A firm that rents out refurbished wafer cleaning and coating tools needs a wafer handling fork: the flat vacuum end effector on the wrist of the transfer robot. Tools change hands often. Operators knock forks while cleaning and wipe them with water and isopropyl alcohol. The firm needs 300 a year, for tools and as spares.

The fork serves open stations, never cassettes. The wrist faces down. Its own clamp plate and screws hold the fork up against it, and its vacuum switch senses the wafer. The wafer's back may touch only hard, clean ceramic: no bare metal, rubber or paint. If the vacuum fails, a wafer at rest must stay on.

The maker is a metalworking shop with its own finishing line. It has no kiln, and this volume pays for no dies or moulds.

| Item | Target or limit |
|---|---|
| Wafer | SEMI M1 silicon, 200 × 0.725 mm, 53 g |
| Wafer centre | 142 mm ahead of the screw pattern's centre |
| Wrist screws | four M5, 30 mm across × 22 mm along |
| Wrist housing | starts 6 mm behind the rear screws |
| Wrist vacuum | 0.6 bar below atmosphere; outlet at pattern centre, in an O-ring 10 mm outside |
| Station | chuck or lift-pin ring up to 130 mm across, under the wafer's middle |
| Gap under a raised wafer | 6 mm |
| Outline ahead of wafer centre | inside the wafer's edge |
| Wafer's back, at rest | level with the wrist face within 0.3 mm |
| Robot acceleration | 5 m/s² sideways, no slip |
| Knock | 25 N up or down at any point, no permanent bend |
| Mass | 90 g at most |
| Temperature | 20 to 40 °C |
| Price | €400 at most |

## Design

**What the wafer and the operator ask**

The wafer weighs only 0.053 × 9.81 = 0.52 N, so carrying it is a question of stiffness. Strength comes from the 25 N knock, nearly fifty times as much. At 5 m/s² a wafer that merely rests on the fork needs a friction coefficient of 5/9.81 = 0.51, more than I trust between silicon and smooth ceramic. The vacuum has to hold it as well as sense it.

**Reaching round the chuck**

1. *Two splayed tines and a short tongue.* Parallel tines outside a 130 mm chuck would need a crossbar wider than the chuck, which is mass I can't spare. Splayed tines start from a base only 72 mm wide at its rear edge. Their centre lines leave it 38 mm off the middle, at 20°, and run 152 mm. From the same roots, 15° would bring the tines within 62 mm of the wafer's centre and foul the chuck. At 25° the tips would pass the wafer's edge. At 20° a circle of 141 mm stays free, and the tips end 3.9 mm inside the edge.

2. *Three pads.* Four pads, two on each tine, would do without the tongue, but one could stand off the wafer and leak. Three always touch it. Two lie near the tine tips and one on the tongue, 73 mm from the rear edge. The wafer's centre falls 10.6 mm inside their triangle, so at rest it stays on without vacuum. The tongue ends 78 mm from the wafer's centre, 13 mm clear of the largest chuck.

**A ceramic face without a kiln**

3. *Aluminium 6061-T6 with a thick oxide skin.* Sintered alumina is stiffer and more inert. But the shop can't fire it, bought-in bodies with diamond grinding would threaten the €400 price, and a tine knocked too hard would snap instead of bending. Stainless steel is too heavy even at 2 mm: 8,800 mm² × 2 mm × 0.0077 g/mm³ = 136 g. Hard anodising gives aluminium a 60 µm skin of alumina, so the wafer touches ceramic while the core stays tough.

4. *A 3.4 mm blade.* Each tine pad carries 0.23 N. I take the tine as a bar 13 mm wide and 3.4 mm thick, 150 mm out from the clamped land: 0.23 × 150³ / (3 × 69,000 × 42.6) = 0.09 mm. The tine's own 22 g adds about 0.03 mm, so the sag is 0.12 mm. The same sum at 2 mm gives about 0.5 mm, too much for a glued cover to win back. At 3 mm it gives 0.17 mm, which puts the wafer's far rim about 0.4 mm off level; all the stiffness of the cover would only bring that to about 0.3 mm, with no margin.

5. *Tines that taper from 19 to 10 mm.* The bending moment peaks at the root, and the tip needs only enough width for its pad. With the vacuum channel cut out and the cover ignored, the root's section modulus is about 31.9 mm³. A 25 N knock at the tip gives 25 × 152 / 31.9 = 119 MPa, against a yield strength of about 240 MPa.

**Getting vacuum to three pads inside a thin plate**

6. *A milled channel under a glued foil.* Tubes would add height in the 6 mm gap. A 2 mm bore drilled lengthwise would leave 0.7 mm walls in a 3.4 mm blade and wander over 150 mm. A channel 4 mm wide and 0.8 mm deep is simple to mill. It runs from one tine over the inlet to the other, with a branch down the tongue.

7. *Foil of the body's own alloy, 0.4 mm thick.* A stainless foil expands less and would bow the tines by an estimated 0.02 mm per kelvin; over 20 K that alone exceeds the 0.3 mm limit. The foil stops 10 mm short of the tips, so a knock meets the solid body before the glued end. It lies 0.4 mm inside the outline, clear of the 0.3 mm edge rounding. At least 3 mm of glue seals each side of the channel.

8. *Hard pads with shallow pockets.* Each pad is 19 × 7 mm, with a 16 × 4 mm pocket inside a 1.5 mm rim. The pockets total 182 mm², so 0.06 N/mm² × 182 = 10.9 N holds the wafer. At a friction coefficient of 0.2 that resists 2.2 N sideways; the robot asks 0.053 × 5 = 0.27 N. Each tine's 3 mm port sits at the rear end of its pocket, where the foil still covers the channel.

9. *Pads and mounting land in one plane.* All stand 0.4 mm proud of the blade, so one lapping pass levels them and touches nothing else. The 44 × 32 mm land takes in the four 5.5 mm screw holes and the wrist's O-ring round the 3 mm inlet.

**Making**

- Body: laser cut from stress-relieved plate, then milled evenly from both sides so that it stays flat. It is tumbled, hard anodised, and lapped last on pads and land. At least 40 µm of oxide must remain there.
- What this asks of the shape: blade edges rounded to 0.3 mm, because thick oxide is weak on sharp corners; channel and pockets 4 mm wide with round ends, for a small end mill.
- Foil: laser cut from sheet.
- Bought: low-outgassing epoxy that cures at room temperature. There is no die or mould anywhere.

**Assembly and service**

1. Clean body and foil. Lay the body on its pads and land in a flat fixture.
2. Screen print the epoxy 0.05 mm thick, clear of channel, holes and tips.
3. Lower the foil over pins in two holes and between stops beside both tips. The pins alone would let the long ends swing out of place.
4. Cure under weight at room temperature and remove squeezed-out glue.
5. Blank the pads, leak test through the inlet, check flatness, clean and bag.

The fork has no cable, hose or moving part. Service means undoing four screws and fitting a new fork; the foil isn't meant to come off.

**Check against the brief**

- Wafer centre and screw pattern: met, at 142 mm and 30 × 22 mm.
- Wrist housing: met; the rear edge is 5 mm behind the rear screws, leaving 1 mm.
- Vacuum outlet: met; the land is unbroken round the inlet for more than 14 mm.
- Chuck: met, with 5.5 mm to each tine.
- Gap of 6 mm: met; the fork is 4.25 mm thick.
- Outline: met, 3.9 mm inside the wafer's edge.
- Level within 0.3 mm: met by calculation with the cover's help, and to be tested. At the pads, 0.12 mm of sag plus 0.02 mm each for pads and land makes 0.16 mm. The tilt carries on to the wafer's far rim, 89 mm beyond the tine pads, which lie 96 mm ahead of the tongue's: 0.16 × 185 / 96 = 0.31 mm. The bonded cover, which that sum leaves out, makes the tines up to (3.85/3.4)³ = 1.45 times as stiff. With all of that the rim comes to (0.12 / 1.45 + 0.04) × 185 / 96 = 0.24 mm.
- No slip at 5 m/s²: met by calculation.
- Wafer at rest without vacuum: met.
- Knock of 25 N: the metal holds by calculation. Whether the oxide crazes or the glue lets go at the root, and whether the foil dents over the channel, is to be tested.
- Mass: met, at about 87 g.
- 20 to 40 °C: met for bowing, as body and foil are of one alloy. The glue's life in water and alcohol is to be tested.
- Ceramic contact: met at the pads. Its cleanliness must be qualified on wafers.
- 300 a year: met without dies or moulds; the only dedicated tooling is fixtures and a printing screen.
- Price: not costed, so the €400 limit isn't shown to hold; the shop must work out the cost before release. Aluminium in place of bought ceramic, the laser-cut foil and the single lapping pass serve it.

Weak spots I accept: the oxide skin lacks solid alumina's resistance to heat, strong acids and alkalis. All pads share one passage, so a leak at one weakens all three. At 188 mm wide, the fork can never serve a cassette.

design.py (build123d, millimetres) builds the pieces and their assembly, and ends with product, the parts list, where each made piece names the folder of its shop programs. Its other words: bodies: what moves as one, the first standing still; joins: how the copies of a body hold; order: each copy with the way it comes from, and how far; stands: false if it is held, hung or bolted down; mounted: what a wall, door or bench holds; part_of: the larger machine; in_place: wound, tied or threaded where it sits; carries: the load of its use; yearly: how many are made in a year; spec: the ratings, loads, sizes and flows of such a product; tools: tool points with their payload; tolerances: datums, sizes and fits that matter, by piece.

FILE: design.py
"""Ceramic wafer handling fork: the vacuum end effector of a wafer transfer robot.

A thin plate with two tines and a tongue holds a 200 mm wafer on three suction pads. A channel in
its back, closed by a bonded foil, joins the pads to an inlet between the four mounting holes.
It serves open stations, whose chuck or lift pins carry the wafer between the tines: it is too wide for a cassette.
It has no axis of its own. It lies here on its pads, back up; on the robot the pads look up.
x runs across the fork, y = 0 is the rear edge, and the tines point to -y.
"""
from math import cos, radians, sin, tan

from build123d import *


BODY_MATERIAL = "aluminium 6061-T6"
OXIDE_UM = 60               # thickness of that skin before pads and land are lapped
# The body's own alloy, so that the bonded tines don't bow as they warm
FOIL_MATERIAL = BODY_MATERIAL

# Blade
BLADE_T = 3.4               # at 3 the wafer's far rim would have no margin on level
EDGE_R = 0.3
BASE_DEPTH = 37             # rear edge to the bottom of the notches
REAR_R = 4
NOTCH_R = 4
TONGUE_W = 30
TONGUE_END = 80             # from the rear edge
TONGUE_R = 4

# Tines: the root is where the centre line of a tine leaves the base
TINE_ROOT_X = 38
TINE_ANGLE = 20
TINE_L = 152
TINE_ROOT_W = 19
TINE_TIP_W = 10
TIP_R = 2

# Mounting holes: the host wrist's own pattern, ISO 273 medium clearance for M5
HOLE_D = 5.5
HOLE_PITCH_X = 30
HOLE_PITCH_Y = 22
HOLE_EDGE = 5               # rear edge to the rear row
HOLE_CHAMFER = 0.3

# Wafer face: the mounting land and the three pads are lapped in one plane
PAD_H = 0.4
PAD_EDGE_R = 0.2
PAD_RIM = 1.5               # the wafer seals on this rim
POCKET_L = 16
POCKET_W = 4
TINE_PAD_AT = 140           # from the root of the tine
TONGUE_PAD_AT = 73          # from the rear edge
LAND_W = 44
LAND_L = 32
LAND_EDGE = 1               # from the rear edge
LAND_R = 4

# Vacuum passage under the foil
CHANNEL_W = 4
CHANNEL_DEPTH = 0.8
CHANNEL_FLOOR_R = 0.3
CHANNEL_BEND_R = 8
PORT_D = 3                  # the inlet and the three suction ports

# Cover foil and its bond line
FOIL_T = 0.4
FOIL_MARGIN = 0.4           # inside the outline of the blade
FOIL_END_R = 1
FOIL_HOLE_D = 6.4
BARE_TIP = 10
BOND_T = 0.05

# The load: a SEMI M1 silicon wafer, 200 x 0.725, held by the host's vacuum. Its rim lies 3.9 beyond the tips
# and 25 short of the land; under its middle a chuck or a ring of lift pins 130 across clears tines and tongue.
WAFER_KG = 0.053
WAFER_AT = 158              # its centre from the rear edge, 10.6 inside the triangle of the pads
VACUUM_BAR = 0.6            # below atmosphere; the three pockets then hold with 11 N

BACK_Z = PAD_H + BLADE_T
MID_Z = BACK_Z / 2
FOIL_Z = BACK_Z + BOND_T
PAD_L = POCKET_L + 2 * PAD_RIM
PAD_W = POCKET_W + 2 * PAD_RIM
POCKET_RUN = POCKET_L - POCKET_W
SIDES = (-1, 1)


def on_tine(along, across=0, side=1):
    """A place on a tine: along its centre line from the root, and outward from that line."""
    a = radians(TINE_ANGLE)
    return (side * (TINE_ROOT_X + along * sin(a) + across * cos(a)), -BASE_DEPTH - along * cos(a) + across * sin(a))


def tine_edge(along, edge):
    """A place on the outer (1) or inner (-1) edge of the right tine."""
    width = TINE_ROOT_W + (TINE_TIP_W - TINE_ROOT_W) * along / TINE_L
    return on_tine(along, edge * width / 2)


def tine_edge_at(y, edge):
    """Where that edge crosses the line at y."""
    (x0, y0), (x1, y1) = tine_edge(0, edge), tine_edge(TINE_L, edge)
    return (x0 + (x1 - x0) * (y - y0) / (y1 - y0), y)


INLET = (0, -HOLE_EDGE - HOLE_PITCH_Y / 2)
HOLES = [(side * HOLE_PITCH_X / 2, INLET[1] + row * HOLE_PITCH_Y / 2) for side in SIDES for row in SIDES]
TONGUE_PORT = (0, -TONGUE_PAD_AT)
TINE_PORTS = [on_tine(TINE_PAD_AT - POCKET_RUN / 2, side=side) for side in SIDES]   # at the rear end of each pocket, which the foil still covers
SUCTION_PORTS = [TONGUE_PORT, *TINE_PORTS]
PADS = [Location(TONGUE_PORT), *(Location(on_tine(TINE_PAD_AT, side=side), side * (90 + TINE_ANGLE)) for side in SIDES)]


def outline(tine_length=TINE_L, tip_r=TIP_R):
    """The plan of the fork: base, tongue and two tines."""
    right = [
        ((TONGUE_W / 2, -TONGUE_END), TONGUE_R),
        ((TONGUE_W / 2, -BASE_DEPTH), NOTCH_R),
        (tine_edge_at(-BASE_DEPTH, -1), NOTCH_R),
        (tine_edge(tine_length, -1), tip_r),
        (tine_edge(tine_length, 1), tip_r),
        (tine_edge_at(0, 1), REAR_R),
    ]
    corners = right + [((-x, y), r) for (x, y), r in reversed(right)]
    with BuildSketch() as plan:
        Polygon(*(place for place, _ in corners), align=None)
        for (x, y), r in corners:
            fillet(plan.vertices().sort_by_distance((x, y, 0))[0], r)
    return plan.sketch


def lands():
    """What stands proud of the wafer face: the mounting land and the three pads."""
    with BuildSketch() as plan:
        with Locations((0, -LAND_EDGE - LAND_L / 2)):
            RectangleRounded(LAND_W, LAND_L, LAND_R)
        with Locations(*PADS):
            SlotOverall(PAD_L, PAD_W)
    return plan.sketch


def tine_channel():
    """The centre line of the channel: from one tine's port over the inlet to the other's."""
    knee_x = TINE_ROOT_X - (BASE_DEPTH + INLET[1]) * tan(radians(TINE_ANGLE))
    with BuildLine() as path:
        FilletPolyline(TINE_PORTS[0], (-knee_x, INLET[1]), (knee_x, INLET[1]), TINE_PORTS[1], radius=CHANNEL_BEND_R)
    return path.wire()


def channel():
    """The plan of the vacuum channel, with its branch down the tongue."""
    with BuildSketch() as plan:
        SlotArc(tine_channel(), CHANNEL_W)
        SlotCenterPoint((0, (INLET[1] + TONGUE_PORT[1]) / 2), TONGUE_PORT, CHANNEL_W)
    return plan.sketch


def cover():
    """The plan of the foil: just inside the blade, short of its tips, and clear of the holes."""
    with BuildSketch() as plan:
        add(outline(TINE_L - BARE_TIP, FOIL_END_R + FOIL_MARGIN))
        offset(amount=-FOIL_MARGIN)
        with Locations(*HOLES):
            Circle(FOIL_HOLE_D / 2, mode=Mode.SUBTRACT)
    return plan.sketch


def make_fork_body():
    with BuildPart() as body:
        # Blade, with its outline rounded on both faces so that it sheds no chips
        with BuildSketch(Plane.XY.offset(PAD_H)):
            add(outline())
        extrude(amount=BLADE_T)
        fillet(body.edges().filter_by(Plane.XY), EDGE_R)

        # Mounting land and suction pads
        extrude(lands(), amount=PAD_H)
        with BuildSketch():
            with Locations(*PADS):
                SlotOverall(POCKET_L, POCKET_W)
        extrude(amount=PAD_H, mode=Mode.SUBTRACT)
        fillet(body.edges().group_by(Axis.Z)[0], PAD_EDGE_R)

        # Vacuum channel in the back
        with BuildSketch(Plane.XY.offset(BACK_Z)):
            add(channel())
        extrude(amount=-CHANNEL_DEPTH, mode=Mode.SUBTRACT)
        floor = body.faces(Select.LAST).filter_by(Plane.XY).sort_by(Axis.Z)[0]
        fillet(floor.edges(), CHANNEL_FLOOR_R)

        # Inlet, which an O-ring in the wrist seals on the land, and suction ports
        with Locations(INLET, *SUCTION_PORTS):
            Hole(PORT_D / 2)

        # Mounting holes, chamfered at both mouths
        with Locations(*HOLES):
            Hole(HOLE_D / 2)
        chamfer(body.edges(Select.LAST).filter_by(GeomType.CIRCLE), HOLE_CHAMFER)
    return body.part


def make_bond_line():
    """The cured epoxy, which both holds the foil and seals the channel all round."""
    with BuildPart() as bond:
        extrude(cover(), amount=BOND_T)
        extrude(channel(), amount=BOND_T, mode=Mode.SUBTRACT)
    return bond.part


def make_cover_foil():
    with BuildPart() as foil:
        extrude(cover(), amount=FOIL_T)
    return foil.part


if __name__ == "__main__":
    assembly = Compound(children=[
        Location((0, 0, 0)) * make_fork_body(),  # Fork body-1
        Location((0, 0, BACK_Z)) * make_bond_line(),  # Bond line-1
        Location((0, 0, FOIL_Z)) * make_cover_foil(),  # Cover foil-1
    ])

product = {
    "name": "Ceramic wafer handling fork",
    "yearly": 300,
    "part_of": "wafer transfer robot",
    # In use four screws of the host hold the land against its wrist; screws, clamp plate and O-ring are the host's
    "stands": False,
    "mounted": ["Fork body-1"],
    "pieces": {
        "Fork body": {"folder": "fork_body", "material": BODY_MATERIAL, "finish": "#eeecdf hard anodised"},
        # The epoxy is bought as a paste, and takes this shape only when it cures on the fork
        "Bond line": {"bought": "low-outgassing epoxy adhesive, room-temperature cure", "material": "epoxy resin", "finish": "#c9bd6a plastic", "grams": 0.4},
        "Cover foil": {"folder": "cover_foil", "material": FOIL_MATERIAL, "finish": "#aeaeab matt aluminium"},
    },
    "bodies": {"fork": ["Fork body-1", "Bond line-1", "Cover foil-1"]},
    "joins": [["Bond line-1", "Fork body-1", "glue"], ["Cover foil-1", "Bond line-1", "glue"]],
    "order": [
        {"put": ["Fork body-1"]},
        # The epoxy is screen printed, and cures at room temperature after the foil is laid on
        {"put": ["Bond line-1"], "in_place": "poured"},
        # The bonding fixture sets the foil by pins in two holes and by stops beside both tips
        {"put": ["Cover foil-1"], "from": [0, 0, 1], "travel": 10},
    ],
    # The fork has no joint, drive, cable or board: the host moves it, switches its vacuum and senses the wafer on that line.
    # The tool point is the centre of the wafer, in the plane of the pads and between the tines.
    "tools": [{"on": "Fork body-1", "at": [0, -WAFER_AT, 0], "payload_kg": WAFER_KG}],
    # The fork works turned over, so the wafer's weight presses on its pads toward +z.
    "carries": [{"on": ["Fork body-1"], "newtons": round(WAFER_KG * 9.81, 2), "way": [0, 0, 1]}],
    # These hold on the finished body: its pads and land are lapped last.
    "tolerances": {
        "Fork body": {
            "general": "ISO 2768-fH",
            "datums": [[0, -HOLE_EDGE, 0], [0, 0, MID_Z], [TONGUE_W / 2, -TONGUE_PAD_AT, MID_Z]],
            "features": [
                *({"at": [*hole, MID_Z], "d": HOLE_D, "position": 0.2} for hole in HOLES),
                *({"at": list((pad * Pos(0, (POCKET_W + PAD_RIM) / 2)).position), "place": 0.02, "ra": 0.4} for pad in PADS),
                {"at": [0, -HOLE_EDGE, 0], "place": 0.02, "ra": 0.4},
                {"at": [0, -HOLE_EDGE, BACK_Z], "place": 0.1},   # the back only carries the foil, and keeps its whole oxide
            ],
        },
    },
    "spec": {
        "grams": 87,
        # The three pads share one passage, and a wafer closes them all at once; valve and pressure switch are the host's.
        "flows": [{"of": "air", "bar": -VACUUM_BAR, "in": [*port, MID_Z], "out": [*INLET, MID_Z], "bore": CHANNEL_DEPTH} for port in SUCTION_PORTS],
    },
}
